**Kick-off: cordless pool cleaning robot**

Owners of small private pools want a clean floor without a hose, a cable or an hour with a brush. We will make a battery robot that drives itself over the pool floor and collects the dirt.

**What it must do**
- Work floors up to 65 m² and 9 m across in one 75-minute cycle, on slopes up to 10°.
- Pick up leaves, sand and coarse grit, hold 4.5 L of debris, and keep back grains of 0.2 mm.
- Turn back at walls by itself and not retrace one line.
- Pass domed drain covers 8 mm high.
- Stop by itself when out of the water, and show its charge.

**Limits**
- Label rating: 11.1 V, 30 W, IP68 at 2 m depth.
- Water of 5 to 35 °C, chlorinated or salted; strong sun.
- Charges from our stock 18 V, 1 A adapter within 8 hours.
- At most 400 mm wide, 450 mm long, 240 mm high and 4 kg dry.
- Lifted by hand or with a pool pole's hook. Full of water it pulls 130 N on the handle, possibly off centre, and it must drain itself.
- The owner empties and rinses it without tools.

**Business**
- 50,000 a year, at a middle price.
- We are a plastics moulder with hand assembly. Our presses take moulds with at most two side slides, and the benches have screwdrivers and simple fixtures, no automatic lines.

Please come back with a layout, the main sizes and an honest list of what remains to be proved.

## Design

Axes: x across, y along the travel with the nose at -y, z up from the pool floor.

**1. What the brief comes down to**
- Energy: 30 W for 1.25 h is 37.5 Wh.
- Depth: 2 m of water is 0.02 MPa. On a sealed lid of 102 × 138 mm that is about 280 N.
- Lifting: 130 N hung on one arm, 120 mm off centre, with the feet's screws at ±147 mm, puts 130 × 267/294 = 118 N on the nearer foot.
- Slope: I estimate 0.42 kg under water. On 10° that pulls back with 4.1 × sin 10° = 0.7 N.

**2. One pump cleans and drives**
Driven wheels of 90 mm would turn at 40 rpm for 0.19 m/s. A 3,000 rpm motor then needs a 75:1 reducer, besides a second motor and sealed shaft. I let the pump's jet push the robot instead, on free wheels.

Water enters a floor slot of 130 × 12 mm behind the nose roller, rises through the mesh and leaves level. I estimate 34 L/min. Through a throat of about 280 mm² that leaves at 2.0 m/s and gives 0.57 kg/s × 2.0 m/s = 1.1 N.

The motor is a 12 V, 555-size can motor rated 45 mN m at 3,000 rpm, or 14 W at the shaft. Its own bearings carry the 35 mm impeller. I estimate a need of 44 mN m, so there is almost no reserve. Torque and flow must be measured down to the pack's lowest voltage; if they fall short, a stronger motor has to go in.

**3. It reverses instead of turning round**
Two pumps would need a second 225 g motor and another pair of shaft seals. One pump with a motorised valve also needs another sealed shaft. So the impeller has straight radial blades and spins either way. One chamber of 80 mm has a tangential duct for each direction. The swirl drags a sleeve round to cover the idle duct, and a light flap shuts that duct's outlet.

**4. A tail that spoils the straight line**
With fixed rollers the robot would retrace its path. The two tail rollers sit in a castor fork with 16 mm of trail. Nose first they trail, near 2.5°. Tail first they lead and swing to a stop at 10°. With 161 mm from wheels to rollers the radius is 161/tan 10° = 0.9 m, or up to 1.8 m if the fixed nose roller holds its line. At 2.5° the same sums give 3.7 to 7.4 m, so a nose-first run isn't quite straight either. A peg on a sprung tongue keeps the curve to the side the owner chooses.

**5. Feeling the wall through sealed plastic**
A bumper switch needs a moving part at each end. One vane on top leans 25° in the passing water and stands up when the robot stops. A magnet in its tail is read by two Hall sensors in a potted pod, so nothing moving passes a seal. The controller also reverses after three minutes without a wall, and ends a tail-first run after a random 8 to 30 s, since its curve may meet none.

**6. One dry box**
- Motor, battery and board share a PC-ABS core, 100 × 136 mm under its flange. Only the motor shaft turns through its wall, in two lip seals.
- A 3 mm O-ring in a 2.25 mm groove is squeezed by a quarter. The pool's 280 N presses the lid on, so the fourteen screws mainly have to squeeze the seal.
- Three cells in series give 11.1 V. One string of 2.2 Ah holds 24 Wh, too little; two strings hold 49 Wh.
- The motor takes 22 W and loses 8 W. An 86 × 64 mm aluminium plate spreads this under the lid: 8 W × 3 mm/(0.2 W/m K × 5,500 mm²) = 22 K across the plastic.
- The light's eight-core lead is the only cable outside, with a sealed M8 plug. Inside, six plugs that all differ prevent crossed leads.

**7. Emptying without tools**
The top lifts off the debris tray and the filter lifts out. Lifted full, the tray hangs on the latches with about 110 N. Two latches would carry 55 N each; four carry 28 N. They go over centre against rubber domes. A flap over the intake holds the debris when the pump stops, and two umbrella valves drain the lifted tray.

**8. Sinking upright**
Four steel plates of 56 × 85 × 4 mm weigh 0.6 kg. They lie dry in the tray, 20 mm toward the nose to balance the battery. Foam in the tower keeps the top up, and vents let the air out.

**9. Making it**
- Housings, latches, running gear and pump: injection moulded. At 50,000 a year the moulds pay, and they ask for walls of mostly 2 to 3 mm, draft and rounded corners. No mould has more than two slides.
- ASA for the housing and latches, which see the most sun; ABS for filter frame and volute; PP for the wheel hubs; acetal for vane, guides, fork, rollers and flaps; PA6-GF30 for the impeller.
- Treads are moulded over their hubs, the filter frame over its mesh and the vane over its magnet.
- Plug and drain valves: pressed silicone. Scraper, float and battery pad: die cut.
- Ballast and heat plate: stamped; the ballast is zinc plated.
- Bought: motor, pack, seals, switch, sockets, mesh, pins and screws. Exposed screws and pins are A4 stainless.

**10. Assembly and service**
1. Fit switch, socket, water contacts, board and pack to the core's tub; fit seals, heat plate, motor and the light's socket to its lid; close it and test at 0.5 bar.
2. Set on the volute base, then add impeller, diverter, outlet flaps and volute lid; four long screws hold both halves.
3. Lay the float on the shell; screw on the tower cover, then the handle with its potted light.
4. Plug in the light, raise the core into the shell and drive four screws from below.
5. Fit wheels, rollers, fork, guides, flap, valves and scraper to the tray; weld the covers over the ballast.
6. Lay in the filter, set the top over its air pipes and snap in the latches.

Switch and charging socket are reached from underneath through the tray's well. A new battery means taking out the core and opening its lid.

**11. Check against the brief**
- Size: met, 360 × 408 × 216.5 mm, and 221.5 mm high once the seam is raised; 400 × 450 × 240 mm are allowed.
- Mass: met on an estimate of 3.4 kg, of 4 kg.
- 75 minutes: met, 22 W × 1.25 h = 28 of 49 Wh.
- 11.1 V, 30 W: met, with three cells in series, 22 W for the motor and under 1 W for the electronics.
- 65 m² and 9 m across: I expect a miss. 0.19 m/s × 4,500 s × 0.13 m sweeps 111 m², 1.7 passes on average. Random tracks would leave about a fifth untouched. To be tested. A wider slot would draw more weakly, so I ask the buyer: may large floors take two cycles, with a charge between? That gives 3.4 passes for 28 Wh a cycle, which an aged pack can still give, and leaves about a thirtieth.
- 10° slope: 1.1 N against 0.7 N plus drag; to be tested. Near 15° nothing is left.
- Leaves, sand and coarse grit: to be tested. Grit of 2 mm sinks at about 0.2 m/s, and a slot at each end would draw at only 0.17 m/s. More flow needs a larger motor and core. So there is one slot, toward the nose. Vents, air pipes and the gaps round them add about 230 mm² to its 1,560 mm², and 34 L/min through 1,790 mm² is 0.32 m/s. But tail first the slot stops 0.3 m short of a wall, against 0.1 m nose first, and the scraper then runs ahead of the slot and may push leaves along; to be tested with leaves too.
- 4.5 L: missed by my sum. About 6.1 L under the mesh, less 1.0 L for the core's well and 0.75 L for other pockets, leaves about 4.3 L. Seam, mesh and all above must rise 5 mm: 5 mm × 0.07 m² adds 0.35 L, for about 4.6 L at 221.5 mm height. With only 0.1 L to spare, the volume is to be measured.
- 0.2 mm grains: not shown yet. The 180 µm mesh holds them, but its frame lies on the tray without a gasket. Gaps there must be measured, and from 0.2 mm up the frame needs a soft lip. Four 3 mm air pipes let air out past a wet mesh. Ending under the deck they would bypass the mesh with 28 mm², so they run on through the deck into the open pool. The slot's 0.32 m/s takes at least 500 × 0.32² = 51 Pa, which keeps the tray below the pool's pressure; the pump draws clean water down the pipes, not grains up. Whether the top finds all four pipes easily is to be tried.
- Walls and track: to be tested. On a steep slope the vane may miss a wall, and the robot pushes until the timer reverses it.
- Drain covers: the guides clear 9 mm and the scraper folds; the climb is to be tested.
- IP68 at 2 m: to be tested.
- 5 to 35 °C: the lid's 22 K puts the heat plate near 57 °C in the warmest water; to be tested. Salt, sun and chlorine, which attacks acetal: to be tested, above all on vane, light window, guides, wheel hubs and the air pipes' ends above the deck, which aren't ASA. A piece that fails needs another plastic.
- Charging in 8 h: met once the pack is between 0 and 40 °C. 4.4 Ah at 1 A takes 4.4 h, and the charger ends by 6.6 h. After a run in 35 °C water the pack may first have to cool.
- Stop out of water, charge display: provided by the water contacts and four lamps; to be tested.
- 130 N lift: the nearer foot's two screws take 59 N each, to be tested. In a central lift I expect the seam to open about 0.5 mm above the filter; off centre the latches share the load unevenly. Two may carry it all, 55 N each; each must hold 110 N in a test, or a full tray could drop on someone's feet.
- Hand or hook: 37 mm of height under the arm, 120 mm off centre; to be tried with common hooks.
- Self-draining: to be tested.
- Emptying without tools: met, as four latches open by hand and top and filter then lift out; the pull on the paddles is to be measured.
- Slides: met, two at most: the tray has one for each axle, the shell one at each end for the latch pins' slots.
- Hand assembly: missed in part. Welding the ballast covers, melting in the impeller's insert, soldering the leads, magnetising the vane's magnet, potting the light and the test at 0.5 bar need equipment that the benches lack. I ask the buyer whether to add it or send this work out.
- Price: not costed; moulds, bought parts and bench time must be priced before release.

**12. A tray that is too small and must not drop**
The model that follows doesn't have the raised seam yet. Nearly every height above the tray's floor hangs on it: wheel wells, latches, core, leads and bridge have to be worked out anew. That holds up its release, and so do the latch test and the costing. The second cycle and the bench equipment wait for the buyer's answers.

design.py (build123d, millimetres) builds the pieces and their assembly, and ends with product, the parts list, where each made piece names the folder of its shop programs. Part 1 of 4:

FILE: design.py
"""Cordless jet-driven pool floor robot. x is across, the nose points to -y, the floor is z = 0."""

import math
from functools import cache

from build123d import *


# ---- Mouldings in general
WALL, RIB = 2.5, 1.6
DRAFT, SHUT_OFF = 1.0, 3.5  # the second where the mould's cavity closes on its core
INSIDE_ROUND, ROOT_ROUND, POCKET_CORNER = 1.2, 0.6, 1.5  # between two walls; at a rib's root, or where another piece stands close; in a pocket's plan
PLAY = 0.3  # between mouldings, wide enough to pass sand
PRESS, REAMED_PRESS = 0.1, 0.02  # interference of a pin in a moulded hole and in a reamed one, before its knurl or grooves
LEAD_IN = 0.4
FAR = 260  # beyond every piece
SIDES = (-1, 1)

# ---- Thread-forming screws: thread, pilot hole, clearance hole, boss
SMALL_SCREW, SMALL_PILOT, SMALL_CLEAR, SMALL_BOSS = 2.9, 2.3, 3.3, 6.6
LARGE_SCREW, LARGE_PILOT, LARGE_CLEAR, LARGE_BOSS = 3.5, 2.8, 4.0, 7.6
SLIM_BOSS, PILOT_DEPTH, BOSS_CORE = 6, 9.5, 3.4  # a tall boss: its top, its pilot hole, and the hole that cores it from its foot

# ---- Body. A plan is a rounded hexagon: half width, half length, nose radius, corner radius, and the headings at which nose, flank and corner end
FLOOR, TRAY_BAND, SEAM, BAND_TOP, SLOPE_TOP = 14, 65, 69, 77.5, 220
SEAM_PLAN = (177, 204, 25, 50, 20, 40.5, 80)  # the rear half is the front turned round
FLOOR_PLAN = (151, 180, 25, 35, 20, 37, 82)
SLOPE_PLAN = (136, 138, 15, 25, 20, 40.5, 80)
BAND_LEAN, FLOOR_EDGE, CREASE, EDGE_ROUND = 0.3, 5, 2, 1.2
DECK = [(96, (188, 228, 50, 90, 20, 37, 80)), (113.3, (152, 184, 36, 68, 20, 37, 80)), (123, (134, 158, 32, 52, 22, 39, 80)),
        (131, (117, 134, 28, 42, 24, 40, 80)), (137, (101, 113, 25, 34, 26, 40, 80))]  # height, plan

# ---- Shell
PLATFORM = 134  # the tower stands here
COLLAR_PLAN, COLLAR_TOP, COLLAR_ROUND = (108, 129, 25, 40, 26, 40, 80), 139, 0.5
COLLAR_FLARE = [(122, 13), (128, 5.2), (133, 1.7), (COLLAR_TOP, 0)]  # height, how far it stands out
WINDOW_Y, WINDOW_Z = 104, 118  # where the jet channel meets the volute
CHANNEL = [(-220, 84.4, 19.5), (-95, 110.2, 22.5)]  # y, height of the floor, half width of the floor
CHANNEL_SIDE, CHANNEL_ROUND, CHANNEL_TOP = 29, 8, 150
GRIP_X, GRIP_HALF, GRIP_FLOOR, GRIP_ROUND = 114, 48, 110, 14  # room for fingers under each arm
FOOT_SEAT, FOOT_X = 101.5, 139.5
FOOT_EDGE = [(148, -124), (134.5, -88), (FOOT_X + PLAY, -57)]  # inner edge of a handle foot
FOOT_SCREW, FOOT_BOSS_END = (147, 82), 89
GATE_RELIEF = (164, 8, 0.7)  # in the seat, under the handle's gate: inner end, width, depth
DECK_VENTS, VENT_D = [(106, 57), (89.5, 80), (62, 106)], 2.6
PLATFORM_VENT, PLATFORM_VENT_D = (84, 45), 4
FILTER_RIB_X, FILTER_RIB_Y, RECESS_RIB = 50, 14, 19  # ribs that hold the filter down: beside and behind each latch
SIDE_RIBS, SIDE_RIB_IN, WELL_RIBS, WELL_RIB_IN = (58, 88), 160, (-24, 24), 147  # and along the sides: y, and x of their inner ends
HANGER_CORE, HANGER_WEB = 4.4, (108, 110)  # posts for the sealed core
SPRUE_POST = 4.4

# ---- Latches: x along the wall, y inward from the seam, z up
LATCH_AT, LATCH_TURN = (88, 165.7), 31
PIVOT, TOGGLE = (4.4, 85.7), (2, 88.3)  # y, z of the shell's pins and of the hook's pin, which lies over centre
LATCH_PIN, PIVOT_PIN_LENGTH, TOGGLE_PIN_LENGTH = 2.5, 8, 40
KNUCKLE_R, LUG, PIVOT_LUG, EAR, EAR_FOOT = 4.2, 3, 6.5, 4.4, 81.8
PIN_SEAT, PIN_NECK, PIN_MOUTH = 2.7, 2.2, 3.2  # a pivot pin snaps into a blind slot in its ear: depth, width at the neck and at the mouth
FRICTION_CORD, FRICTION_SEAT, PICK_UP = 1, (4.8, 0.5), (6.5, 2)  # O-rings that keep a paddle open; reach and thickness of the tails that swing its hook out
PADDLE_HALF, PADDLE_FRONT = 35, TOGGLE[0] - KNUCKLE_R
PADDLE_EDGE = [(-PADDLE_HALF, 57.5, 9), (0, 50, 70), (PADDLE_HALF, 57.5, 9)]  # lower edge: x, z, radius
PADDLE_FLARE, PADDLE_FOOT, PADDLE_NOTCH = (62, 14, 20), 46, 3  # the flare: height, radius, angle
THUMB = [(82, 4, -0.3), (PADDLE_FOOT - 1, 48, 8.4)]  # cone on the paddle: height, radius, how far it stands out
PADDLE_BUTTON = (4.2, 85.6, 0.4)  # radius, height, how far it stands out
HOOK_HALF, HOOK_THICK, HOOK_REACH, HOOK_RAKE = 16, 2.2, 12, 20
BUMPER_AT, BUMPER_HEAD, BUMPER_STEM, BUMPER_BARB, BUMPER_SQUEEZE = (9, 8.6), (10, 4), 4, (6, 3), 0.9  # two rubber domes under each ledge spring the hook
HOOK_GRIP = (6, 0.8, 0.2, (-8, 10, 28))  # ribs on the hook's knuckle: length, width, height, angles
RECESS_BACK, RECESS_TOP = 13, 93.8
SCOOP_BACK, SCOOP_FLOOR, SCOOP_HALF = 13.2, 96.5, 35.5
CATCH_FRONT, CATCH_BACK, CATCH_Z, CATCH_HALF = 3.2, 15.7, 65, 37.3
PADDLE_OPEN, HOOK_SWING = 153, 90

# ---- Tower cover
TOWER_FOOT, TOWER_TOP = 118, 215
TOWER_PLANS = ((122, 142, 25, 40, 26, 40, 80), (44, 43, 12, 10, 26, 40, 80))
FACET = ((-116, 134.6), (-44, 192))  # two points of the front facet: y, z
SHOULDER_TOP, SHOULDER_CROWN, SHOULDER_ROOT, SHOULDER_ROUND = 167.6, 420, 7, 3.5
NECK = ((150, 75.5, 110), (TOWER_TOP + 1, 38.5, 68))  # height, half width, half length
BROW, BROW_FOOT = [(20, -76, 6), (47, -32, 6)], 158
APRON_FOOT, CAP_GAP = 124.2, 0.8
TOWER_VENTS, TOWER_VENT_D = [(0, 87.6), (69, 70.5), (64, 55), (73, 22), (0, 72)], 3.6
TOWER_SCREW = (91, 24)
TOWER_HATCH = [(22.5, -63, 3), (34, -14, 6), (34, 34, 6)]  # right edge of the opening under the cap
FLOAT_PLAN, FLOAT_THICK, FLOAT_HOLES = [(28.5, -99.6, 10), (74, -68.4, 10)], 10, [(10, (0, 0)), (22, (-28, -46))]  # the large hole passes the light's plug

# ---- Handle bridge: x, height of the top, height of the lower edge, radius of the crown
ARCH = [(0, 211, 205, 104), (15, 210.7, 204.8, 104), (30, 209.5, 204, 105), (45, 207, 201.8, 112), (60, 202.4, 195.6, 128), (75, 194.3, 185.2, 170), (90, 184, 172.4, 280),
        (105, 173.4, 159.4, 450), (120, 162.3, 147, 650), (135, 150, 132.8, 850), (150, 136.5, 117, 900), (165, 121.5, 100, 900), (180, 105, 82, 900)]
ARCH_SPAN, ARCH_BASE = 130, 20
HANDLE_WALL = 3
HANDLE_EDGE = [(22.5, -69.5, 8), (47, -33.5, 14), (96, -34.5, 90), (FOOT_X - 4, -50.5, 8), (190, -50.5)]  # x, y, corner radius, at the level of the feet
FOOT_STEP, FOOT_STEP_X, FOOT_BLEND, ARM_BLEND = 129.5, 151, 5, 12
HANDLE_RIBS, FOOT_WALL_X = (68, 90, 112), 140.5  # ribs under each arm, and the wall that closes its foot
RIDGE_X, RIDGE = (30, 36, 50), [(-28, 204), (-14, 209.4), (0, 211.2), (14, 209.4), (28, 204)]  # inner foot, crest, outer foot; y and height of the crest
RIDGE_DEPTH, ARM_VENT, ARM_VENT_D = 8, (47, 0), 4
LIGHT_Y, LIGHT_SIZE, LENS_SUNK = -53, (35, 8), 1.2
CAP_D, CAP_TOP, CAP_TILT, CAP_TURN, CAP_WALL, CAP_GRIP, CAP_SQUEEZE, CAP_EYE = 15, 112.2, 27, 11, 1.8, 2.5, 0.5, 3  # caps over the screws in the feet
CAP_NOTCH = (2.4, 1.2, 1.5)  # in the cap's rim: width, reach, depth

# ---- Light window and vane
POD_HALF, POD_FRONT, POD_REAR, POD_FOOT, POD_TOP, POD_WALL = 21, -61, 31, 164, 181.5, 2
POD_SCREW = (27, -10)
LIGHT_BOARD_SIZE, LIGHT_BOARD_Z, LIGHT_PEGS, LIGHT_PEG_D = (36, 86), 174.8, [(0, -30), (0, 4)], 3
LIGHT_LEAD_AT, LAMP_PITCH, HALL_PITCH = (-11, -40), 7, 10  # the lead is stripped for 4 mm, so the end of its jacket lies 6 deep in the resin
VANE_Y, VANE_Z, VANE_TIP, VANE_HALF, VANE_THICK = 20, 198, 216.5, 10.3, 2.4
VANE_PIN, VANE_TAIL, VANE_SWING = 3, 11, 25
MAGNET_D, MAGNET_H, MAGNET_WALL, MAGNET_LAP, MAGNET_WINDOW = 6, 3, 1.3, 0.9, 4

# ---- Tray, its inside
TONGUE_IN, TONGUE_OUT, TONGUE_TOP = 5.2, 3, 72
RIM_WALL, RIM_GROOVE_FOOT = 1.7, 65.5  # a groove cores the rim outside the tongue
BAND_ROUND = 3  # inside, where the sloping wall meets the upright band
WELL_X, WELL_HALF, WELL_STEP, ARCH_R = 150, 47.5, 2.7, 48  # wheel wells; the shell's is one step further out
WELL_TOP, WELL_DRAFT = 77, 1.2  # the draft is that of the core's side
CORE_WELL_GAP, CORE_WELL_TOP, WELL_VENT = 1, 80.5, (6, 2)  # two notches let the air out of the well
INTAKE_Y, INTAKE_HALF, INTAKE_WIDTH, CHIMNEY_TOP = 100, 65, 12, 32
FLAP_THICK, FLAP_PIN, FLAP_LAP, FLAP_OPEN = 2, 4, 3, 60
FLAP_HALF, CRADLE, KEEPER_SCREW_X, KEEPER_WIDTH = INTAKE_HALF + FLAP_LAP, (3, 9), INTAKE_HALF + 13, 9
SCRAPER_Y, SCRAPER_HALF, SCRAPER_THICK, SCRAPER_FOOT = 79, 65, 1, 4
SCRAPER_TABS, SCRAPER_TAB, SCRAPER_BARB, SCRAPER_SLITS, SCRAPER_SLIT = (-48, 0, 48), (12, 6), 0.8, 8, (3, 6)
BALLAST_X, BALLAST_Y, BALLAST_SIZE, BALLAST_LAYERS = 100, -20, (56, 85, 4), 2  # ahead of the middle, to balance the battery
POCKET_PLAY, POCKET_WALL, POCKET_ROUND, COVER_SPIGOT = 0.9, 2, 0.6, 1.5
GUIDES = [(73.5, 146.5, 33), (133, 100.5, 50)]
GUIDE_R, GUIDE_Z, GUIDE_TOP, GUIDE_THICK = 11, 20, 24, 3.8
GUIDE_TAB, PRONG, PRONG_LENGTH, PRONG_BARB = (2.8, 5.6), 1.8, 7, (0.7, 2)
DRAIN_X, DRAIN_Y, DRAIN_GRID, DRAIN_BARS, DRAIN_D, DRAIN_MESH = 100, 56, (5, 21), 6, 48, 0.5  # grid: inner and outer radius
VALVE_THICK, VALVE_STEM, VALVE_HEAD = 0.8, 5, (7.4, 3)

# ---- Wheels and rollers
WHEEL_R, WHEEL_IN, WHEEL_OUT, RIM_R = 45, 154, 180, 41
TREAD_EDGE, TREAD_SHOULDER, TREAD_GROOVES, GROOVE_D = 41.8, (43.7, 3.5), 28, 3.2
STUB_D, STUB_END, STUB_ROOT, STUB_BOSS, SLEEVE_D, WHEEL_SPOKES = 18, 171, 1.5, 7, 23.5, 6
STUB_RIBS, STUB_RIB_TOP = (-8, 0, 8), 64
HUB_CAP_THICK, HUB_CAP_RISE, HUB_CAP_GRIP, HUB_CAP_SEAT, HUB_CAP_BARB = 1.8, 1, 3.6, 21.4, 0.6
GATE_FLAT = 0.5  # on the cap's bead, so that the gate's vestige clears the hub
HUB_LUG, HUB_WINDOW = 7, (4, 9)  # width of the lugs that hold the cap; reach and width of the window under each
WASHER_D, WASHER_BORE, WASHER_THICK = 12, 4.3, 1  # ISO 7093 M4
WHEEL_WASHER = (25, 4.3, 1.25)  # M4 x 25 mudguard washer
ROLLER_R, ROLLER_WIDTH, ROLLER_Y, ROLLER_SPOKES = 21.5, 19, 161, 6
ROLLER_RIM, ROLLER_HUB, ROLLER_LENGTH, ROLLER_PIN, ROLLER_ROUND = (17.6, 7.2), 9, 22, 5, 1  # inner radius and half width of the rim
PANEL_HALF, PANEL_TOP, PANEL_ROUND, PANEL_BACK, NOTCH_TOP = 29, 37.5, 6, 134, 31
NOSE_PIN_LENGTH, PANEL_SCREW, HOOD_R, CHEEK_RAMP = 30, (21.5, -146), 24, 25
TAIL_HALF, TAIL_BACK, TAIL_ROOF = 33, 131, 52  # the steering fork
FORK_TOP, FORK_THICK, FORK_FRONT, FORK_REAR, FORK_PIVOT, FORK_COLLAR, TAIL_PIN_LENGTH = 48.5, 3, -8, 25, 8, 68, 50
TRAIL, STEER, STEER_REST, FORK_PLAY = 16, 10, 2.5, 0.2  # the fork floats between its rest against the tooth and its stop
FORK_TONGUE, TONGUE_THICK, PEG_R, PEG_SIZE, PEG_RAMP, PEG_LIFT = (10, 48), 1.8, 45, (0.6, 4, 2.5), 35, 6  # peg and tooth: width of the crest, length, height
FORK_EYE, THRUST_RING, COLLAR_RIBS, STEER_STOP = 6, 11, 13, (4, 21)  # stops: diameter, distance along the bridge
FORK_PAD = (2.4, 6, 0.6)  # pads over the axle take a knock to the roof: width, length, gap

# ---- Sealed core
CORE = (50, 68, 16)  # half width, half length, corner radius, under the flange
CORE_WALL, CORE_FOOT, FLANGE_Z, LID_Z, LID_TOP, FLANGE = 3, 22, 86.5, 91, 94, 11
CORE_CHAMFER, CORE_SKID = 4, (43, 46, 2)  # two skids that the lifted top stands on: x, half length, thickness
SEAL_CORD, SEAL_OUT, GROOVE, SPIGOT_DEPTH = 3, 1, (4.2, 2.25), 10
LID_SCREWS, LID_BOSS_TOP, HANGERS = [(57, 0), (57, 30), (50.3, 68.3), (17, 75)], 102, [(57, 42)]
LID_RIB_Y = 20  # a rib across the lid on each side of the motor's pad
MOTOR_D, MOTOR_LENGTH, MOTOR_RING, MOTOR_PILOT, MOTOR_HOLES = 35.8, 57, (38, 14, 44), (13, 3), 25  # the 555 can motor's face: two M3 holes
SHAFT_D, SHAFT_FLAT, SHAFT_TOP, MOTOR_TAG_X = 3.175, 2.7, 118, 13
LIP_SEAL, LIP_SEAL_SQUEEZE, SEAL_SEAT, SEAL_BOSS, MOTOR_PAD = (8, 3), 0.25, 95.5, 15.5, 34
MOTOR_SCREW, MOTOR_CLEAR, SEAL_WASHER = 3, 3.4, (7.5, 3.6, 1)
SPREADER_SIZE, SPREADER_ROUND = (86, 64, 1.5), 4
LIGHT_SOCKET_AT, LIGHT_THREAD, LIGHT_THREAD_LENGTH, LIGHT_BOSS, LEAD_D = (-28, -48), 12, 8, 18.5, 4
M8_SPIGOT, M8_PLUG = (8, 12, 7), (10, 38)  # IEC 61076-2-104 connector: the socket's thread, its top and the length engaged; the plug's diameter and length
SWITCH_AT, SOCKET_AT, PANEL_THREAD, SOCKET_FLANGE = (32, 0), (-32, 0), 12, (17.5, 2.5)  # both have an M12 x 0.75 thread
O_RING, O_RING_SEAT = 1.5, (15.6, 1.2)
PORT_BORE, PORT_DEPTH, PORT_BEAD, TETHER = 8.5, 4, 0.25, (42, 4)  # the tether: length, width
CONTACTS, M3_LENGTH = [(-8, -32), (8, -32)], 10  # the water contacts are two screws on bonded seals, like the motor's; a nut clamps each lead's ring lug
PACK_SIZE, PACK_Y, CRADLE_TOP = (70, 37.6, 56), 42, 41  # six 18650 cells
PAD_SIZE, PAD_SQUEEZE = (50, 18, 3), 1
BOARD_SIZE, BOARD_Y, BOARD_Z, BOARD_THICK, BOARD_ROUND, BOARD_HOLES = (84, 40), -42.5, 45, 1.6, 8, [(36.5, 13.5)]
BOARD_HOLE, POWER_PIN_HOLE, TAG_PITCH = 3.2, 1.7, 5
CONNECTORS = {"VH": (3.96, 3.9, 8.5, 16.5), "NV": (5, 5, 8.5, 17), "XH": (2.5, 4.9, 5.8, 9.8), "PH": (2, 3.9, 4.5, 8)}  # JST: pitch, length beyond the end poles, depth, height when plugged
PLUGS = {"pack": ("VH", 3, 23, 13.5), "switch": ("NV", 2, 10, 13.5), "motor": ("VH", 2, -1, 13.5), "water": ("PH", 2, -14, 14.5), "charge": ("XH", 2, -26, 14.5), "light": ("PH", 8, -22.5, -16)}  # series, poles, x and y on the board; no two are alike

# ---- Pump
DUCT_FLOOR, DUCT_TOP, DUCT_HALF = 113.5, 125.5, 17.3
CHAMBER_R, CHAMBER_STRAIGHT, DUCT_BEND, EYE_D = 40, 26, 82, 24
CUTWATER, CUTWATER_RUN = 90, 5  # the angle at which the chamber's wall ends, and how far it runs on along the tangent
VOLUTE_SCREWS = [(-40, -27), (-40, 27), (37, -57), (37, 57)]
DIVERTER_WALL, DIVERTER_GAP, DIVERTER_RING, DIVERTER_WINDOW, DIVERTER_SWING = 1.7, 0.5, (4, 1.5), 86, 45  # ring and spokes: width, thickness
DIVERTER_PIN, DIVERTER_PADDLE, DIVERTER_STOP, DIVERTER_STOP_R, LID_DOME = 4, 8, 3, 34.5, 2
DIVERTER_CHAMFER = 0.8  # its foot clears the round at the chamber's wall
WING_HALF, WING_FOOT, WING_SEAM = 39, 106, 116.2
OUTLET_FLAP_Y, OUTLET_FLAP_THICK, OUTLET_PIN, SILL = 91, 1.6, 2.4, 1.6
IMPELLER_D, IMPELLER_HUB, IMPELLER_BORE, IMPELLER_FOOT, SET_SCREW_Z = 35, 11.6, 3.2, 104, 107.5
BLADES, BLADE_THICK, BLADE_ROOT, TIP_GAP = 3, 2, 8, 1
FLOOR_GAP = 1.6  # under the blades; the depth and the shaft's end play both take from it
INSERT_D, INSERT_LENGTH = 4, 4  # M3 heat-set insert

# ---- Filter
FILTER_COLLAR, MESH_LAP = 0.6, 5
FILTER_PLAN, FILTER_LEAN, FILTER_FLANGE, FILTER_BORDER, FILTER_BAR, MESH_THICK = (146, 184, 25, 40, 20, 40.5, 80), 15, 2.5, 11, 5, 0.3
FILTER_BARS, FILTER_RIB_TOP = (0, 45, 90, 135), 89
FILTER_EDGE, SKIRT_PLAY, SKIRT_WALL, SKIRT_FOOT, SKIRT_LEAD = 3.2, 0.4, 2, 66, 8  # the flange lies 2 wide on the tongue, and a skirt inside the tongue centres it
AIR_PIPE_R, AIR_PIPE_BORE, AIR_PIPE_TOP, AIR_PIPE_PAD, AIR_PIPE_HOLE = 130, 3, 131, 12, 7.4  # a wet mesh holds air back; 50 mm of head drives it out through these, which end above the deck


# ================================================================ Forms that several pieces are cut from


def slope(degrees):
    return math.tan(math.radians(degrees))


def polar(r, degrees):
    return r * math.cos(math.radians(degrees)), r * math.sin(math.radians(degrees))


def four(points):
    """Each point in all four quarters."""
    return sorted({(sx * x, sy * y) for x, y in points for sx in SIDES for sy in SIDES})


def all_round(quarter):
    """A doubly symmetric outline from its front right quarter."""
    right = [*quarter, *((x, -y, *rest) for x, y, *rest in reversed(quarter))]
    return [*right, *((-x, y, *rest) for x, y, *rest in reversed(right))]


def rect(x0, x1, y0, y1, r=0):
    return [(x0, y0, r), (x1, y0, r), (x1, y1, r), (x0, y1, r)]


def outline(corners, z=0, inset=0):
    """A closed wire through anticlockwise corners (x, y, radius), moved in by inset."""
    points, turns = [Vector(c[0], c[1], z) for c in corners], []
    for k, corner in enumerate(corners):
        come, go = (points[k] - points[k - 1]).normalized(), (points[(k + 1) % len(points)] - points[k]).normalized()
        bend = math.atan2(come.cross(go).Z, come.dot(go))
        inward = Vector(0, 0, 1).cross(come + go).normalized()
        tip = points[k] + inward * (inset / math.cos(bend / 2))
        r = max(corner[2] - inset * math.copysign(1, bend), LEAD_IN) if corner[2:] and corner[2] else 0
        reach = r * abs(math.tan(bend / 2))
        turns.append((tip - come * reach, tip + inward * math.copysign(r / math.cos(bend / 2) - r, bend), tip + go * reach, r))
    edges = []
    for (a, middle, b, r), following in zip(turns, turns[1:] + turns[:1]):
        edges += [*([Edge.make_three_point_arc(a, middle, b)] if r else []), Edge.make_line(b, following[0])]
    return Wire(edges)


def block(corners, z0, z1, draft=DRAFT, inset=0):
    """An outline at z0, drawn up or down to z1; it narrows on the way by the draft."""
    return Solid.make_loft([outline(corners, z0, inset), outline(corners, z1, inset + abs(z1 - z0) * slope(draft))], ruled=True)


def post(d, z0, z1, at=(0, 0), draft=DRAFT / 2):
    """A round boss or core pin, d across at z0; it narrows toward z1 by the draft."""
    place, r1 = Plane((*at, z0), z_dir=(0, 0, z1 - z0)), d / 2 - abs(z1 - z0) * slope(draft)
    return Solid.make_cone(d / 2, r1, abs(z1 - z0), place) if draft else Solid.make_cylinder(d / 2, abs(z1 - z0), place)


def boss_cores(places, top, foot):
    """The pilot holes in tall bosses, and the holes that meet them from below, but for a web."""
    return [core for at in places for core in (post(SMALL_PILOT, top, top - PILOT_DEPTH, at), post(BOSS_CORE, foot, top - PILOT_DEPTH - WALL, at, DRAFT))]


def rod(d, x0, x1, y=0, z=0):
    """A cylinder along x."""
    return Solid.make_cylinder(d / 2, abs(x1 - x0), Plane((min(x0, x1), y, z), z_dir=(1, 0, 0)))


def bar(corners, x0, x1, draft=0, inset=0):
    """An outline in y and z, drawn along x."""
    return block(corners, x0, x1, draft, inset).moved(Location(Plane.YZ))


def disc(d, y0, y1, x=0, z=0):
    """A cylinder along y."""
    return Solid.make_cylinder(d / 2, abs(y1 - y0), Plane((x, min(y0, y1), z), z_dir=(0, 1, 0)))


def slab(z0, z1):
    return block(rect(-FAR, FAR, -FAR, FAR), z0, z1, 0)


def beam(corners, y0, y1, draft=0, inset=0):
    """An outline in x and z, drawn along y."""
    return block(corners, -y0, -y1, draft, inset).moved(Location(Plane.XZ))


def hexagon(plan, z, inset=0):
    """The rounded hexagon of the body: twelve tangent arcs."""
    a, b, nose, corner = (size - inset for size in plan[:4])
    heads = [math.radians(h) for h in (0, *plan[4:], 90)]
    dx = [math.sin(q) - math.sin(p) for p, q in zip(heads, heads[1:])]
    dy = [math.cos(p) - math.cos(q) for p, q in zip(heads, heads[1:])]
    x, y, det = a - nose * dx[0] - corner * dx[2], b - nose * dy[0] - corner * dy[2], dx[1] * dy[3] - dx[3] * dy[1]
    radii = (nose, (x * dy[3] - y * dx[3]) / det, corner, (y * dx[1] - x * dy[1]) / det)
    quarter, x, y = [], 0, -b
    for r, p, q in zip(radii, heads, heads[1:]):
        quarter += [(x + r * (math.sin(h) - math.sin(p)), y + r * (math.cos(p) - math.cos(h))) for h in ((p + q) / 2, q)]
        x, y = quarter[-1]
    right = [*quarter[1:6], (a, 0), *((x, -y) for x, y in reversed(quarter[1:6]))]
    ring = [Vector(x, y, z) for x, y in (*right, (0, b), *((-x, y) for x, y in reversed(right)), (0, -b), right[0])]
    return Wire([Edge.make_three_point_arc(*ring[k:k + 3]) for k in range(0, len(ring) - 1, 2)])


def stack(*levels, ruled=True):
    """A loft through hexagons: plan, height, inset."""
    return Solid.make_loft([hexagon(*level) for level in levels], ruled)


def both_ends(shape):
    return [shape, shape.rotate(Axis.Z, 180)]


def one(shape):
    (solid,) = shape.solids()
    return solid


def common(*shapes):
    """What all the shapes share, as one solid."""
    return shapes[0] if len(shapes) == 1 else common(one(shapes[0].intersect(shapes[1])), *shapes[2:])


def meeting(edges, *shapes):
    """Those of the edges that lie on the surfaces of all the shapes."""
    skins = [shape.shell() for shape in shapes]
    return [edge for edge in edges if all(skin.distance_to(edge @ 0.5) < 0.01 for skin in skins)]


def at_height(edges, z):
    """Those of the edges that lie level at z."""
    return [edge for edge in edges if all(abs((edge @ u).Z - z) < 0.005 for u in (0, 0.5, 1))]


def pocket(corners, floor, mouth, draft, t=0, r=INSIDE_ROUND):
    """A pocket that widens from its floor by the draft, with its floor rounded into its sides; t widens it and its rounds."""
    solid = block(corners, floor, mouth, -draft, -t)
    return solid.fillet(r + t, at_height(solid.edges(), floor))


LATCHES = [Location((sx * LATCH_AT[0], sy * LATCH_AT[1]), (0, 0, 90 * (1 + sy) - sx * sy * LATCH_TURN)) for sy in SIDES for sx in SIDES]
GUIDE_PLACES = [Location((sx * x, sy * y), (0, 0, 90 * (1 + sy) - sx * sy * turn)) for sy in SIDES for sx in SIDES for x, y, turn in GUIDES]


def at_latches(*shapes):
    return [shape.moved(place) for place in LATCHES for shape in shapes]


def core_outline():
    return rect(-CORE[0], CORE[0], -CORE[1], CORE[1], CORE[2])


@cache
def slope_wall(t=0):
    """The shell's band and sloping wall, carried on up past the deck; t moves it in."""
    return stack((SEAM_PLAN, SEAM - t, t), (SEAM_PLAN, BAND_TOP - t / 5, BAND_LEAN + t), (SLOPE_PLAN, SLOPE_TOP, 1.1 * t))


@cache
def deck(t=0):
    """The dome of the deck, and what lies under it; t lowers it."""
    (z, plan), drop = DECK[0], 1.08 * t
    return one(stack(*((p, h - drop) for h, p in DECK), ruled=False).fuse(stack((plan, SEAM - 2 * WALL), (plan, z - drop))))


def channel(t=0, lean=DRAFT):
    """The front jet channel, up to the window for the volute, whose edge leans back from its sill; t widens it."""
    sections = []
    for y, z, half in CHANNEL:
        top = half + (CHANNEL_TOP - z) * slope(CHANNEL_SIDE)
        trough = [(-half, z, CHANNEL_ROUND), (half, z, CHANNEL_ROUND), (top, CHANNEL_TOP), (-top, CHANNEL_TOP)]
        sections.append(outline(trough, -y, -t).moved(Location(Plane.XZ)))
    sill = -WINDOW_Y - (WINDOW_Z - WING_FOOT) * slope(DRAFT)
    ahead = [(-FAR, 0), (sill - WING_FOOT * slope(lean), 0), (sill + (FAR - WING_FOOT) * slope(lean), FAR), (-FAR, FAR)]
    return common(Solid.make_loft(sections, ruled=True), bar(ahead, -FAR, FAR))


def foot_plan():
    """Where the right foot of the handle lies in the shell."""
    return [(FAR, FOOT_EDGE[0][1]), (FAR, -FOOT_EDGE[0][1]), *((x, -y) for x, y in FOOT_EDGE), *reversed(FOOT_EDGE)]


def recess_plan():
    half = PADDLE_HALF + PLAY
    return rect(-half, half, -3 * RECESS_BACK, RECESS_BACK, POCKET_CORNER)


def latch_recess():
    """The recess behind a paddle."""
    # it runs out through the band, so that the mould's core can leave it
    return pocket(recess_plan(), RECESS_TOP, SEAM - 2 * WALL, DRAFT / 2)


def latch_bay(t):
    """A latch's recess and the finger scoop over it, seen from inside the shell, t behind their faces."""
    return block(recess_plan(), WINDOW_Z, SEAM - 2 * WALL, DRAFT, -t - 2 * PLAY)


@cache
def shell_body(t=0):
    """The shell as one solid: its outside, or with t the room inside."""
    room = t == WALL
    with BuildPart() as body:
        add(slope_wall(t))
        if room:
            fillet(at_height(body.edges(), BAND_TOP - t / 5), WALL)
        add(deck(t), mode=Mode.INTERSECT)
        if not t or room:
            fillet(meeting(body.edges(), slope_wall(t), deck(t)), INSIDE_ROUND if t else CREASE)
        # collar round the tower, and the platform in it
        add(stack(*((COLLAR_PLAN, z - 0.4 * t, t - out) for z, out in COLLAR_FLARE), ruled=False))
        add(stack((COLLAR_PLAN, PLATFORM - t, WALL + PLAY / 2 - 2 * t), (COLLAR_PLAN, CHANNEL_TOP, WALL - PLAY - 2 * t)), mode=Mode.SUBTRACT)
        if not t:
            fillet(at_height(body.edges(), PLATFORM), COLLAR_ROUND)
        uncut = one(body.part)
        add(both_ends(channel(t, DRAFT if t else SHUT_OFF)), mode=Mode.SUBTRACT)
        if not t:
            fillet([edge for trough in both_ends(channel()) for edge in meeting(body.edges(), trough, uncut) if abs((edge @ 0.5).Y) > COLLAR_PLAN[1] - 4 * WALL], EDGE_ROUND)
        if room:
            fillet([edge for edge in body.edges(Select.NEW) if abs((edge @ 0.5).Y) > COLLAR_PLAN[1] - 4 * WALL], INSIDE_ROUND)
        # finger room and seats for the handle
        grip = pocket(rect(GRIP_X, FAR, -GRIP_HALF, GRIP_HALF, GRIP_ROUND), GRIP_FLOOR - t, CHANNEL_TOP, 2 * DRAFT, t)
        seat = block(foot_plan(), FOOT_SEAT - t, CHANNEL_TOP, -DRAFT, -2 * PLAY - t)
        if not t:
            seat = seat.fillet(ROOT_ROUND, at_height(seat.edges(), FOOT_SEAT))
        # finger scoops and recesses of the latches
        scoop = pocket(rect(-SCOOP_HALF, SCOOP_HALF, -3 * SCOOP_BACK, SCOOP_BACK, POCKET_CORNER), SCOOP_FLOOR, WINDOW_Z, 2 * DRAFT)
        for cuts in (both_ends(grip), both_ends(seat), at_latches(latch_bay(t)) if t else at_latches(scoop, latch_recess())):
            add(cuts, mode=Mode.SUBTRACT)
            if room:
                fillet([edge for edge in body.edges(Select.NEW) if (edge @ 0.5).Z > SEAM], INSIDE_ROUND)
    return one(body.part)


@cache
def arch(column, t=0):
    """All that lies under the handle's top (column 1) or under its lower edge (column 2); t lowers it, square to the slope."""
    rows = [(-r[0], *r[1:]) for r in ARCH[:0:-1]] + ARCH
    sections = []
    for k, r in enumerate(rows):
        before, after = rows[max(k - 1, 0)], rows[min(k + 1, len(rows) - 1)]
        x, z, drop = r[0], r[column] - t * math.hypot(1, (after[column] - before[column]) / (after[0] - before[0])), ARCH_SPAN**2 / (2 * r[3])
        (a, b), (c, d) = ([Vector(x, s * ARCH_SPAN, h) for s in SIDES] for h in (z - drop, ARCH_BASE))
        sections.append(Wire([Edge.make_bezier(a, Vector(x, 0, z + drop), b), Edge.make_line(b, d), Edge.make_line(d, c), Edge.make_line(c, a)]))
    return Solid.make_loft(sections)


def cap_height(y):
    """Height of the cap's top on the centre line."""
    return ARCH[0][1] - y**2 / (2 * ARCH[0][3])


@cache
def tower_body(t=0):
    """The tower cover as one solid: its outside, or with t the room inside."""
    (y0, z0), (y1, z1) = FACET
    run = (y1 - y0) / (z1 - z0)
    front = [(y0 + (TOWER_TOP + 2 * WALL - z0) * run, TOWER_TOP + 2 * WALL), (y0, z0), (y0 - (z0 - SEAM) * slope(2 * DRAFT), SEAM)]
    facets = [*front, *((-y, z) for y, z in reversed(front))]
    neck = Solid.make_loft([Wire([Edge.make_ellipse(b - 1.15 * t, a - 1.15 * t, Plane((0, 0, z), x_dir=(0, 1, 0), z_dir=(0, 0, 1)))]) for z, a, b in NECK], ruled=True)
    cone = stack((TOWER_PLANS[0], TOWER_FOOT, 1.3 * t), (TOWER_PLANS[1], TOWER_TOP, 1.3 * t))
    brow = block(all_round(BROW), BROW_FOOT, TOWER_TOP - 1, 2 * DRAFT, t)
    with BuildPart() as steps:
        add(rod(2 * (SHOULDER_CROWN - t), -FAR, FAR, z=SHOULDER_TOP - SHOULDER_CROWN))
        add(neck)
        fillet(steps.edges(Select.NEW), SHOULDER_ROOT + t)
    with BuildPart() as body:
        add(cone)
        add(one(steps.part), mode=Mode.INTERSECT)
        fillet(meeting(body.edges(), cone, steps.part), SHOULDER_ROUND - t)
        add(bar(facets, -FAR, FAR, inset=t), mode=Mode.INTERSECT)
        uncut = one(body.part)
        add(brow)
        if not t:
            fillet(meeting(body.edges(), brow, uncut), INSIDE_ROUND)
        for limit in (stack((COLLAR_PLAN, APRON_FOOT - t, WALL + PLAY + t), (COLLAR_PLAN, TOWER_TOP + 2, 2 * WALL + t)), arch(2, CAP_GAP + t)):
            uncut = one(body.part)
            add(limit, mode=Mode.INTERSECT)
            if t == WALL:
                fillet(meeting(body.edges(), limit, uncut), SHOULDER_ROUND - t)
    return one(body.part)


def ridge(t=0):
    """The crest on the right of the cap."""
    inner, crest, outer = RIDGE_X
    return Solid.make_loft([outline([(inner, z - RIDGE_DEPTH / 2 - t), (outer, z - RIDGE_DEPTH - t), (crest, z - t)], -y).moved(Location(Plane.XZ)) for y, z in RIDGE])


def under_arms(t=0):
    """The open space under the bridge, between its feet; t raises it."""
    (nose_x, nose_y, _), (_, foot_y) = HANDLE_EDGE[0], HANDLE_EDGE[-1]
    room = common(arch(2, -t), block(all_round([(2 * nose_x, nose_y - 4 * WALL), (FOOT_WALL_X, foot_y - WALL + 2 * PLAY)]), FOOT_SEAT - WALL, TOWER_TOP, SHUT_OFF))
    return room.fillet(ARM_BLEND, [edge for edge in meeting(room.edges(), arch(2, -t)) if abs((edge @ 0.5).Y) < 1])


def blended_deck(t):
    """The deck under the front of the right foot, blended into the face of the arm; t moves it in."""
    field = block(rect(FOOT_X - 3 * WALL, SEAM_PLAN[0] - WALL, -FAR, 0), SEAM, FOOT_STEP - 1 - t, 0)
    face = block(rect(0, FAR, HANDLE_EDGE[-1][1], FAR), SEAM, FOOT_STEP, DRAFT, t + (SEAM - FOOT_SEAT) * slope(DRAFT))
    corner = one(common(deck(t), field).fuse(common(face, field)))
    return corner.fillet(FOOT_BLEND + t, [edge for edge in meeting(corner.edges(), deck(t), face) if (edge @ 0.5).Z > DECK[0][0]])


@cache
def handle_body(t=0):
    """The bridge with its feet, filled down to the seats: its outside, or with t the room inside."""
    half = -HANDLE_EDGE[-1][1]
    pad = [(FAR, FOOT_EDGE[0][1]), (FAR, HANDLE_WALL * 3 - half), (FOOT_EDGE[-1][0], HANDLE_WALL * 3 - half), *reversed(FOOT_EDGE)]
    pad = common(block(pad, FOOT_SEAT - t, CHANNEL_TOP, DRAFT, t), blended_deck(t))
    with BuildPart() as body:
        add(arch(1, t))
        add(both_ends(block(rect(FOOT_STEP_X, ARCH[-1][0] - 1, -FAR, FAR), SEAM, FOOT_STEP - t, 0)))
        add(block(all_round(HANDLE_EDGE), FOOT_SEAT - t, TOWER_TOP, DRAFT, t), mode=Mode.INTERSECT)
        add([*both_ends(pad), *both_ends(pad.mirror(Plane.XZ))])
        add(slope_wall(t), mode=Mode.INTERSECT)
        if not t:
            fillet([edge for edge in meeting(body.edges(), arch(1)) if (edge @ 0.5).Z > FOOT_STEP + 1 and abs((edge @ 0.5).Y) > 1], EDGE_ROUND)
    return one(body.part)


@cache
def tray_skin(t=0):
    """The tray as one solid without its pockets; t moves it in."""
    with BuildPart() as body:
        add(stack((FLOOR_PLAN, FLOOR + t, 0.7 * t), (SEAM_PLAN, TRAY_BAND, BAND_LEAN + 1.06 * t), (SEAM_PLAN, SEAM + 4 * t, t)))
        fillet(body.edges().group_by(Axis.Z)[0], FLOOR_EDGE - t)
    return one(body.part)


def wheel_well(t=0):
    """The tray's pocket for the right wheel; t widens it."""
    half, flare = WELL_HALF + 0.65 * t, (FAR - WELL_X) * slope(DRAFT)
    return block([(WELL_X, -half, 2), (FAR, -half - flare), (FAR, half + flare), (WELL_X, half, 2)], WELL_TOP, 0, -(WELL_DRAFT if t == WALL else DRAFT / 2), -t)


def nose_pocket(t=0):
    """The tray's pocket for the roller housing; t widens it."""
    foot = PANEL_HALF + PANEL_TOP * slope(DRAFT)
    across = beam([(-foot, 0), (foot, 0), (PANEL_HALF, PANEL_TOP, PANEL_ROUND), (-PANEL_HALF, PANEL_TOP, PANEL_ROUND)], -FAR, 0, inset=-t)
    room = common(across, block(rect(-FAR, FAR, -2 * FAR, -PANEL_BACK), 2 * PANEL_TOP, -2 * WALL, -DRAFT / 2, -t))
    return room.fillet(INSIDE_ROUND + t, [edge for edge in room.faces().sort_by(Axis.Y)[-1].edges() if (edge @ 0.5).Z > FLOOR])


def tray_pockets(t=0):
    """All that is let into the tray from outside; t widens it."""
    half, slot, scoop = ROLLER_LENGTH / 2 + PLAY, GUIDE_THICK / 2 + PLAY / 2, CATCH_HALF + 0.3 * t
    hood = common(rod(2 * (HOOD_R + t), -FAR, FAR, -ROLLER_Y, ROLLER_R), block(rect(-half, half, -FAR, 0), 2 * HOOD_R + 2 * WALL, PANEL_TOP - 1, -DRAFT, -t))
    hood = hood.fillet(ROOT_ROUND + t, [edge for edge in hood.edges() if (edge @ 0.5).Z > PANEL_TOP + WALL and abs((edge @ 0.5).X) > 1])
    guide = rect(-slot, slot, -3 * GUIDE_R, GUIDE_R + PLAY, 1)
    guide = pocket(guide, GUIDE_TOP + t, 0, DRAFT, t, r=0) if t else block(guide, GUIDE_TOP, 0, -DRAFT)
    return [*both_ends(wheel_well(t)), nose_pocket(t), hood, *(guide.moved(place) for place in GUIDE_PLACES),
            pocket(rect(-TAIL_HALF, TAIL_HALF, TAIL_BACK, FAR, PANEL_ROUND), TAIL_ROOF + t, 0, DRAFT, t),
            *at_latches(pocket(rect(-scoop, scoop, -3 * CATCH_BACK, CATCH_BACK, POCKET_CORNER), CATCH_Z + 6 * t, 0, 0.7 * DRAFT, t))]


@cache
def tray_room(t):
    """The room for debris, t inside the tray's outside."""
    rim = TONGUE_IN * t / WALL
    with BuildPart() as room:
        add(tray_skin(t))
        add(stack((SEAM_PLAN, 0, rim + TONGUE_TOP * slope(0.7 * DRAFT)), (SEAM_PLAN, TONGUE_TOP + 1, rim)), mode=Mode.INTERSECT)
        if t == WALL:
            fillet([edge for edge in room.edges(Select.NEW) if (edge @ 0.5).Z < TRAY_BAND], BAND_ROUND)
        for cut in tray_pockets(t):
            add(cut, mode=Mode.SUBTRACT)
            if t == WALL:
                fillet([edge for edge in room.edges(Select.NEW) if (edge @ 0.5).Z < TONGUE_TOP], INSIDE_ROUND)
    return one(room.part)


def tray_openings():
    """The well for the sealed core and the intake slot."""
    slot = rect(-INTAKE_HALF, INTAKE_HALF, -INTAKE_Y - INTAKE_WIDTH / 2, INTAKE_WIDTH / 2 - INTAKE_Y, 2)
    return [block(core_outline(), CORE_WELL_TOP, 0, -DRAFT, -CORE_WELL_GAP), block(slot, CHIMNEY_TOP, 0, -DRAFT)]


def shell_well(corner=0):
    """The plan of the shell's right wheel well."""
    return rect(WELL_X + WELL_STEP, FAR, -WELL_HALF + WELL_STEP / 4, WELL_HALF - WELL_STEP / 4, corner)


def rim(z0, z1, inset, draft):
    """What lies inset inside the shell's rim, which runs round wheel wells and latch recesses; it narrows from z0 to z1 by the draft."""
    half, past = PADDLE_HALF + PLAY, math.copysign(1, z1 - z0)
    well, recess = (block(plan, z0 - past, z1 + past, -draft, slope(draft) - inset) for plan in (shell_well(), rect(-half, half, -3 * RECESS_BACK, RECESS_BACK)))
    return one(stack((SEAM_PLAN, z0, inset), (SEAM_PLAN, z1, inset + abs(z1 - z0) * slope(draft))).cut(*both_ends(well), *at_latches(recess)))


def volute_outline(end):
    """The water's room in the double volute: one chamber, and a duct that leaves on the tangent for each way of turning."""
    half = (180 - CUTWATER) / 2
    cutwater = [a + b for a, b in zip(polar(CHAMBER_R, CUTWATER), polar(CUTWATER_RUN, CUTWATER - 90))]
    right = [(DUCT_HALF, -end), (DUCT_HALF, -DUCT_BEND, 30), (CHAMBER_R, -CHAMBER_STRAIGHT, 60)]
    left = [(-DUCT_HALF, end), (-DUCT_HALF, DUCT_BEND, 20), (*cutwater, 1), (*polar(CHAMBER_R / math.cos(math.radians(half)), CUTWATER + half), CHAMBER_R - 0.2)]
    return [corner for side in (right, left) for corner in (*side, *((x, -y, *r) for x, y, *r in reversed(side)))]


def saddle(d, x0, x1, y, z):
    """A notch with a round bottom, open upward, for a pivot along x."""
    rise = 2 * d
    return bar([(y - d / 2, z - d / 2, d / 2 - 0.05), (y + d / 2, z - d / 2, d / 2 - 0.05), (y + d / 2 + rise * slope(DRAFT), z + rise), (y - d / 2 - rise * slope(DRAFT), z + rise)], x0, x1)


# ================================================================ Shell, tower and handle


def ear_outline():
    front, foot, top = PADDLE_FRONT + 1, EAR_FOOT, TOGGLE[1] + KNUCKLE_R - PLAY
    return [(front, foot, 3.6), (RECESS_BACK - WALL - 1, foot), (RECESS_BACK - WALL, top), (front + PLAY, top - PLAY, 4)]


def ear(side):
    """The shell's lug at one end of a paddle."""
    end, lug = PADDLE_HALF + PLAY + EAR, bar(ear_outline(), side * PADDLE_HALF, side * FAR)
    return one(common(lug, block(rect(-end, end, -FAR, FAR), ear_outline()[0][1], RECESS_TOP)).cut(latch_recess()))


def pin_seat():
    """The section of the slot in an ear, open to the front; its neck holds the pivot pin."""
    (y, z), neck = PIVOT, PIVOT[0] - LATCH_PIN / 2
    upper = [(y, PIN_NECK / 2), (neck, PIN_NECK / 2), (PADDLE_FRONT - 1, PIN_MOUTH / 2), (-FAR, PIN_MOUTH / 2)]
    way_in = [*((u, z + w) for u, w in upper), *((u, z - w) for u, w in reversed(upper))]
    return one(bar(way_in, -FAR, FAR).fuse(rod(LATCH_PIN, -FAR, FAR, y, z)))


def pin_slot_plan(side):
    """The slot is blind behind the pin's end, and flares toward the front, so that a slide along the body can leave it"""
    back, front, end = PIVOT[0] + LATCH_PIN / 2 + PRESS, PADDLE_FRONT - 1, PADDLE_HALF + PIN_SEAT + 2 * PRESS
    return [(side * x, y) for x, y in ((PADDLE_HALF - 1, front), (end + (back - front) * slope(LATCH_TURN + DRAFT), front), (end, back), (PADDLE_HALF - 1, back))][::side]


def wheel_arch():
    return rod(2 * ARCH_R, WELL_X + WELL_STEP + 2 * WALL, FAR, z=WHEEL_R)


def hanger_cores():
    return [post(HANGER_CORE - 1, HANGER_WEB[1], PLATFORM + 1, at, -DRAFT) for at in four(HANGERS)]

def make_shell():
    mid = shell_body(WALL / 2)
    well = shell_well(POCKET_CORNER)
    well_wall = one(block(well, SEAM, FOOT_SEAT, -DRAFT / 2, -WALL).cut(block(well, SEAM - 1, FOOT_SEAT + 1, DRAFT / 2)))
    latch_ribs = [*(rect(s * FILTER_RIB_X - RIB / 2, s * FILTER_RIB_X + RIB / 2, 0, FILTER_RIB_Y) for s in SIDES), rect(-RIB / 2, RIB / 2, RECESS_BACK + 1, RECESS_RIB)]
    side_ribs = [*(rect(SIDE_RIB_IN, FAR, s * y - RIB / 2, s * y + RIB / 2) for y in SIDE_RIBS for s in SIDES), *(rect(WELL_RIB_IN, WELL_X + WELL_STEP - 1, y - RIB / 2, y + RIB / 2) for y in WELL_RIBS)]
    latch_ribs, side_ribs = ([block(plan, TONGUE_TOP + FILTER_FLANGE, WINDOW_Z, -DRAFT / 2, PRESS) for plan in plans] for plans in (latch_ribs, side_ribs))
    with BuildPart() as shell:
        add(shell_body())
        add(shell_body(WALL), mode=Mode.SUBTRACT)
        # wheel wells, and ribs that press on the filter's flange
        add(both_ends(common(well_wall, mid)))
        fillet([edge for edge in shell.edges(Select.NEW) if (edge @ 0.5).Z > SEAM + 1], INSIDE_ROUND - PLAY)
        add(both_ends(wheel_arch()), mode=Mode.SUBTRACT)
        add([common(rib, mid) for rib in (*at_latches(*latch_ribs), *(rib for right in side_ribs for rib in both_ends(right)))])
        # ears for the latches
        add(at_latches(*map(ear, SIDES)))
        add(at_latches(*(common(pin_seat(), block(pin_slot_plan(s), EAR_FOOT, RECESS_TOP, 0)) for s in SIDES)), mode=Mode.SUBTRACT)
        # bosses for the handle's feet
        add([post(LARGE_BOSS, FOOT_BOSS_END, FOOT_SEAT - 1, at, -DRAFT) for at in four([FOOT_SCREW])])
        add([post(LARGE_PILOT + PRESS, FOOT_BOSS_END, FOOT_SEAT, at) for at in four([FOOT_SCREW])], mode=Mode.SUBTRACT)
        # a relief for the vestige of the handle's gate
        x, width, depth = GATE_RELIEF
        add(block(rect(x, FAR, -width / 2, width / 2, 1), FOOT_SEAT - depth, FOOT_SEAT + 1, -SHUT_OFF), mode=Mode.SUBTRACT)
        # posts that carry the sealed core, cored from both ends
        add([post(LARGE_BOSS, LID_TOP, PLATFORM - 1, at, -DRAFT) for at in four(HANGERS)])
        fillet(shell.edges(Select.NEW), ROOT_ROUND)
        add([*(post(LARGE_PILOT, LID_TOP, HANGER_WEB[0], at) for at in four(HANGERS)), *hanger_cores()], mode=Mode.SUBTRACT)
        # the platform: the stub of the sprue, holes for the tower's screws and for the light's plug
        add(post(SPRUE_POST, PLATFORM - 1, COLLAR_TOP, draft=DRAFT))
        with Locations(*((*at, PLATFORM) for at in four([TOWER_SCREW]))):
            Hole(SMALL_CLEAR / 2, 2 * WALL)
        with Locations(Plane((*LIGHT_SOCKET_AT, PLATFORM - WALL), z_dir=(0, 0, -1))):
            CounterSinkHole(M8_PLUG[0] / 2 + 2 * PLAY, M8_PLUG[0] / 2 + 2 * PLAY + 1, 2 * WALL, 90)
        # vents that let the air out as it sinks
        add([post(VENT_D, WINDOW_Z, COLLAR_TOP, at, 0) for at in four(DECK_VENTS)], mode=Mode.SUBTRACT)
        # holes that the filter's air pipes stand in
        add([post(AIR_PIPE_HOLE, WINDOW_Z, COLLAR_TOP, at, 0) for at in AIR_PIPES], mode=Mode.SUBTRACT)
        with Locations(*((*at, PLATFORM) for at in four([PLATFORM_VENT]))):
            Hole(PLATFORM_VENT_D / 2, 2 * WALL)
    return shell.part


def make_tower_cover():
    mid = tower_body(WALL / 2)
    with BuildPart() as tower:
        add(tower_body())
        add(tower_body(WALL), mode=Mode.SUBTRACT)
        # it stands on the platform; only the aprons reach down into the jet channels
        add(one(slab(SEAM, PLATFORM).cut(*both_ends(channel(-PLAY)))), mode=Mode.SUBTRACT)
        add([common(post(SMALL_BOSS, PLATFORM, SHOULDER_TOP, at, -DRAFT), mid) for at in four([TOWER_SCREW])])
        fillet(tower.edges(Select.NEW), ROOT_ROUND)
        add([post(SMALL_PILOT, PLATFORM, CHANNEL_TOP, at) for at in four([TOWER_SCREW])], mode=Mode.SUBTRACT)
        add(block([*TOWER_HATCH, *((-x, y, r) for x, y, r in reversed(TOWER_HATCH))], SHOULDER_TOP + LEAD_IN, TOWER_TOP, 0), mode=Mode.SUBTRACT)
        add([post(TOWER_VENT_D, COLLAR_TOP, TOWER_TOP, at, 0) for at in four(TOWER_VENTS)], mode=Mode.SUBTRACT)
    return tower.part


def make_float():
    """Closed-cell foam in the tower, so that the robot sinks upright"""
    with BuildPart() as foam:
        with BuildSketch():
            add(Face(outline(all_round(FLOAT_PLAN))))
            for d, at in FLOAT_HOLES:
                with Locations(at):
                    Circle(d / 2, mode=Mode.SUBTRACT)
        extrude(amount=FLOAT_THICK)
    return foam.part


def light_slot():
    return rect(-LIGHT_SIZE[0] / 2, LIGHT_SIZE[0] / 2, LIGHT_Y - LIGHT_SIZE[1] / 2, LIGHT_Y + LIGHT_SIZE[1] / 2, LIGHT_SIZE[1] / 2 - 0.1)


def vane_slot_edge(side):
    """Where the leaning vane meets the top of the cap."""
    y = VANE_Y
    for _ in range(8):
        y = VANE_Y + side * ((cap_height(y) - VANE_Z) * slope(VANE_SWING) + VANE_THICK / 2 / math.cos(math.radians(VANE_SWING)))
    return y


def cap_seats():
    floor = FOOT_SEAT + WALL
    seat = one(post(CAP_D, floor, floor + CAP_GRIP, draft=0).fuse(post(CAP_D, floor + CAP_GRIP, FOOT_STEP, draft=-DRAFT)))
    return [seat.moved(Location(at)) for at in four([FOOT_SCREW])]


def make_handle():
    mid = handle_body(HANDLE_WALL / 2)
    ribs = [block(rect(s * x - RIB / 2, s * x + RIB / 2, -FAR, FAR), FOOT_STEP + x / 10, TOWER_TOP, -DRAFT / 2, (ARCH[0][1] - FOOT_STEP - 0.8 * x) * slope(DRAFT / 2)) for x in HANDLE_RIBS for s in SIDES]
    keeper = rect(VANE_HALF + 2 * PLAY + 1, VANE_HALF + 2 * PLAY + 1 + RIB, VANE_Y - VANE_PIN, VANE_Y + VANE_PIN)
    keeper = common(block(keeper, VANE_Z + VANE_PIN / 2 + PLAY, TOWER_TOP, -DRAFT), mid)
    with BuildPart() as handle:
        add([handle_body(), *both_ends(ridge())])
        add([handle_body(HANDLE_WALL), *both_ends(ridge(HANDLE_WALL))], mode=Mode.SUBTRACT)
        add([common(rib, mid) for rib in ribs])
        add(both_ends(common(block(rect(FOOT_WALL_X, FOOT_WALL_X + RIB, HANDLE_EDGE[-1][1] + WALL, -HANDLE_EDGE[-1][1] - WALL), FOOT_SEAT, TOWER_TOP, -DRAFT / 2), mid)))
        add(under_arms(), mode=Mode.SUBTRACT)
        # wells for the screws in the feet
        add([common(post(CAP_D + 2 * RIB, FOOT_SEAT, FOOT_STEP, at, -DRAFT), mid) for at in four([FOOT_SCREW])])
        add([*cap_seats(), *(post(LARGE_CLEAR, FOOT_SEAT, FOOT_STEP, at, 0) for at in four([FOOT_SCREW]))], mode=Mode.SUBTRACT)
        # bosses for the light pod, and keepers over the vane's pivots
        for s in SIDES:
            at = (s * POD_SCREW[0], POD_SCREW[1])
            add(common(post(SMALL_BOSS, POD_TOP, TOWER_TOP, at, -DRAFT / 2), mid))
            add(post(SMALL_PILOT, POD_TOP, ARCH[0][2], at), mode=Mode.SUBTRACT)
        add([keeper, keeper.mirror(Plane.YZ)])
        # vents in the arms, and slots for the light and the vane
        add([post(ARM_VENT_D, POD_TOP, TOWER_TOP, at, 0) for at in four([ARM_VENT])], mode=Mode.SUBTRACT)
        add(block(light_slot(), POD_TOP, TOWER_TOP, 0), mode=Mode.SUBTRACT)
        add(block(rect(-VANE_HALF - 2 * PLAY, VANE_HALF + 2 * PLAY, vane_slot_edge(-1), vane_slot_edge(1), LEAD_IN), VANE_Z, TOWER_TOP, 0), mode=Mode.SUBTRACT)
    return handle.part


def make_screw_cap():
    """A soft plug; its top falls toward +x as the foot does. The origin is on the floor of its well."""
    top = Plane((0, 0, CAP_TOP - FOOT_SEAT - WALL), z_dir=(slope(CAP_TILT), 0, 1))
    with BuildPart() as cap:
        with BuildSketch(Plane.XZ):
            r = (CAP_D + CAP_SQUEEZE) / 2
            Polygon((0, 0), (r - LEAD_IN, 0), (r, LEAD_IN), (r, CAP_GRIP), (CAP_D / 2, CAP_GRIP + LEAD_IN), (CAP_D / 2 - PLAY, CAP_D), (0, CAP_D), align=None)
        revolve(axis=Axis.Z)
        split(bisect_by=top, keep=Keep.BOTTOM)
        add(post(CAP_D - 2 * CAP_WALL, 0, CAP_D, draft=2 * DRAFT).split(top.offset(-CAP_WALL), Keep.BOTTOM), mode=Mode.SUBTRACT)
        # the eye by which it is hooked out, and the notch in its rim
        Cylinder(CAP_EYE / 2, 2 * CAP_D, mode=Mode.SUBTRACT)
        width, reach, depth = CAP_NOTCH
        add(block(rect(-CAP_D, reach - CAP_D / 2, -width / 2, width / 2), top.origin.Z + CAP_D / 2 * slope(CAP_TILT) - depth, CAP_D, -DRAFT), mode=Mode.SUBTRACT)
    return cap.part


def lens(t=0):
    """The pod's lens, which rises into the cap's slot; with t its hollow."""
    return common(block(light_slot(), POD_TOP - POD_WALL, TOWER_TOP, DRAFT, t), arch(1, LENS_SUNK + t))


def pod_room(z0, z1):
    return common(block(rect(-POD_HALF, POD_HALF, POD_FRONT, POD_REAR, 4), POD_TOP - POD_WALL, POD_FOOT - 1, -DRAFT, POD_WALL + 2 * LEAD_IN), slab(z0, z1))


def make_light_window():
    """The clear lens, on a box in which the light board is potted."""
    roof, ear_x = POD_TOP - POD_WALL, VANE_HALF + LEAD_IN
    with BuildPart() as pod:
        with BuildSketch(Plane.XY.offset(roof)) as plan:
            with Locations((0, (POD_FRONT + POD_REAR) / 2)):
                RectangleRounded(2 * POD_HALF, POD_REAR - POD_FRONT, 4)
        extrude(amount=POD_FOOT - roof, taper=DRAFT)
        with BuildSketch(Plane.XY.offset(roof)):
            add(plan.sketch_local)
            with Locations((0, POD_SCREW[1])):
                SlotCenterToCenter(2 * POD_SCREW[0], SMALL_BOSS + 2)
        extrude(amount=POD_WALL)
        add(lens())
        fillet(pod.edges(Select.NEW), RIB / 2)
        add(pod_room(POD_FOOT - 1, roof), mode=Mode.SUBTRACT)
        fillet(at_height(pod.edges(Select.LAST), roof), POD_WALL / 2)
        add(lens(RIB), mode=Mode.SUBTRACT)
        fillet([edge for edge in pod.edges(Select.LAST) if min((edge @ 0).Z, (edge @ 1).Z) > POD_TOP], RIB / 2)
        with Locations(*((s * POD_SCREW[0], POD_SCREW[1], POD_TOP) for s in SIDES)):
            Hole(SMALL_CLEAR / 2)
        # saddles for the vane
        for s in SIDES:
            x0, x1 = sorted((s * ear_x, s * (ear_x + WALL)))
            add(block(rect(x0, x1, VANE_Y - 1.5 * VANE_PIN, VANE_Y + 1.5 * VANE_PIN), VANE_Z + VANE_PIN / 2 + PLAY, POD_TOP - 1, -DRAFT / 2))
            fillet(pod.edges(Select.NEW), ROOT_ROUND)
        add(saddle(VANE_PIN + PLAY, -POD_HALF, POD_HALF, VANE_Y, VANE_Z), mode=Mode.SUBTRACT)
        # pegs for the board
        add([post(LIGHT_PEG_D + 1, LIGHT_BOARD_Z + BOARD_THICK, roof + 1, at, -DRAFT / 2) for at in LIGHT_PEGS])
        fillet(pod.edges(Select.NEW), ROOT_ROUND)
        add([post(LIGHT_PEG_D - PLAY / 2, LIGHT_BOARD_Z, roof, at, 0) for at in LIGHT_PEGS])
    return pod.part
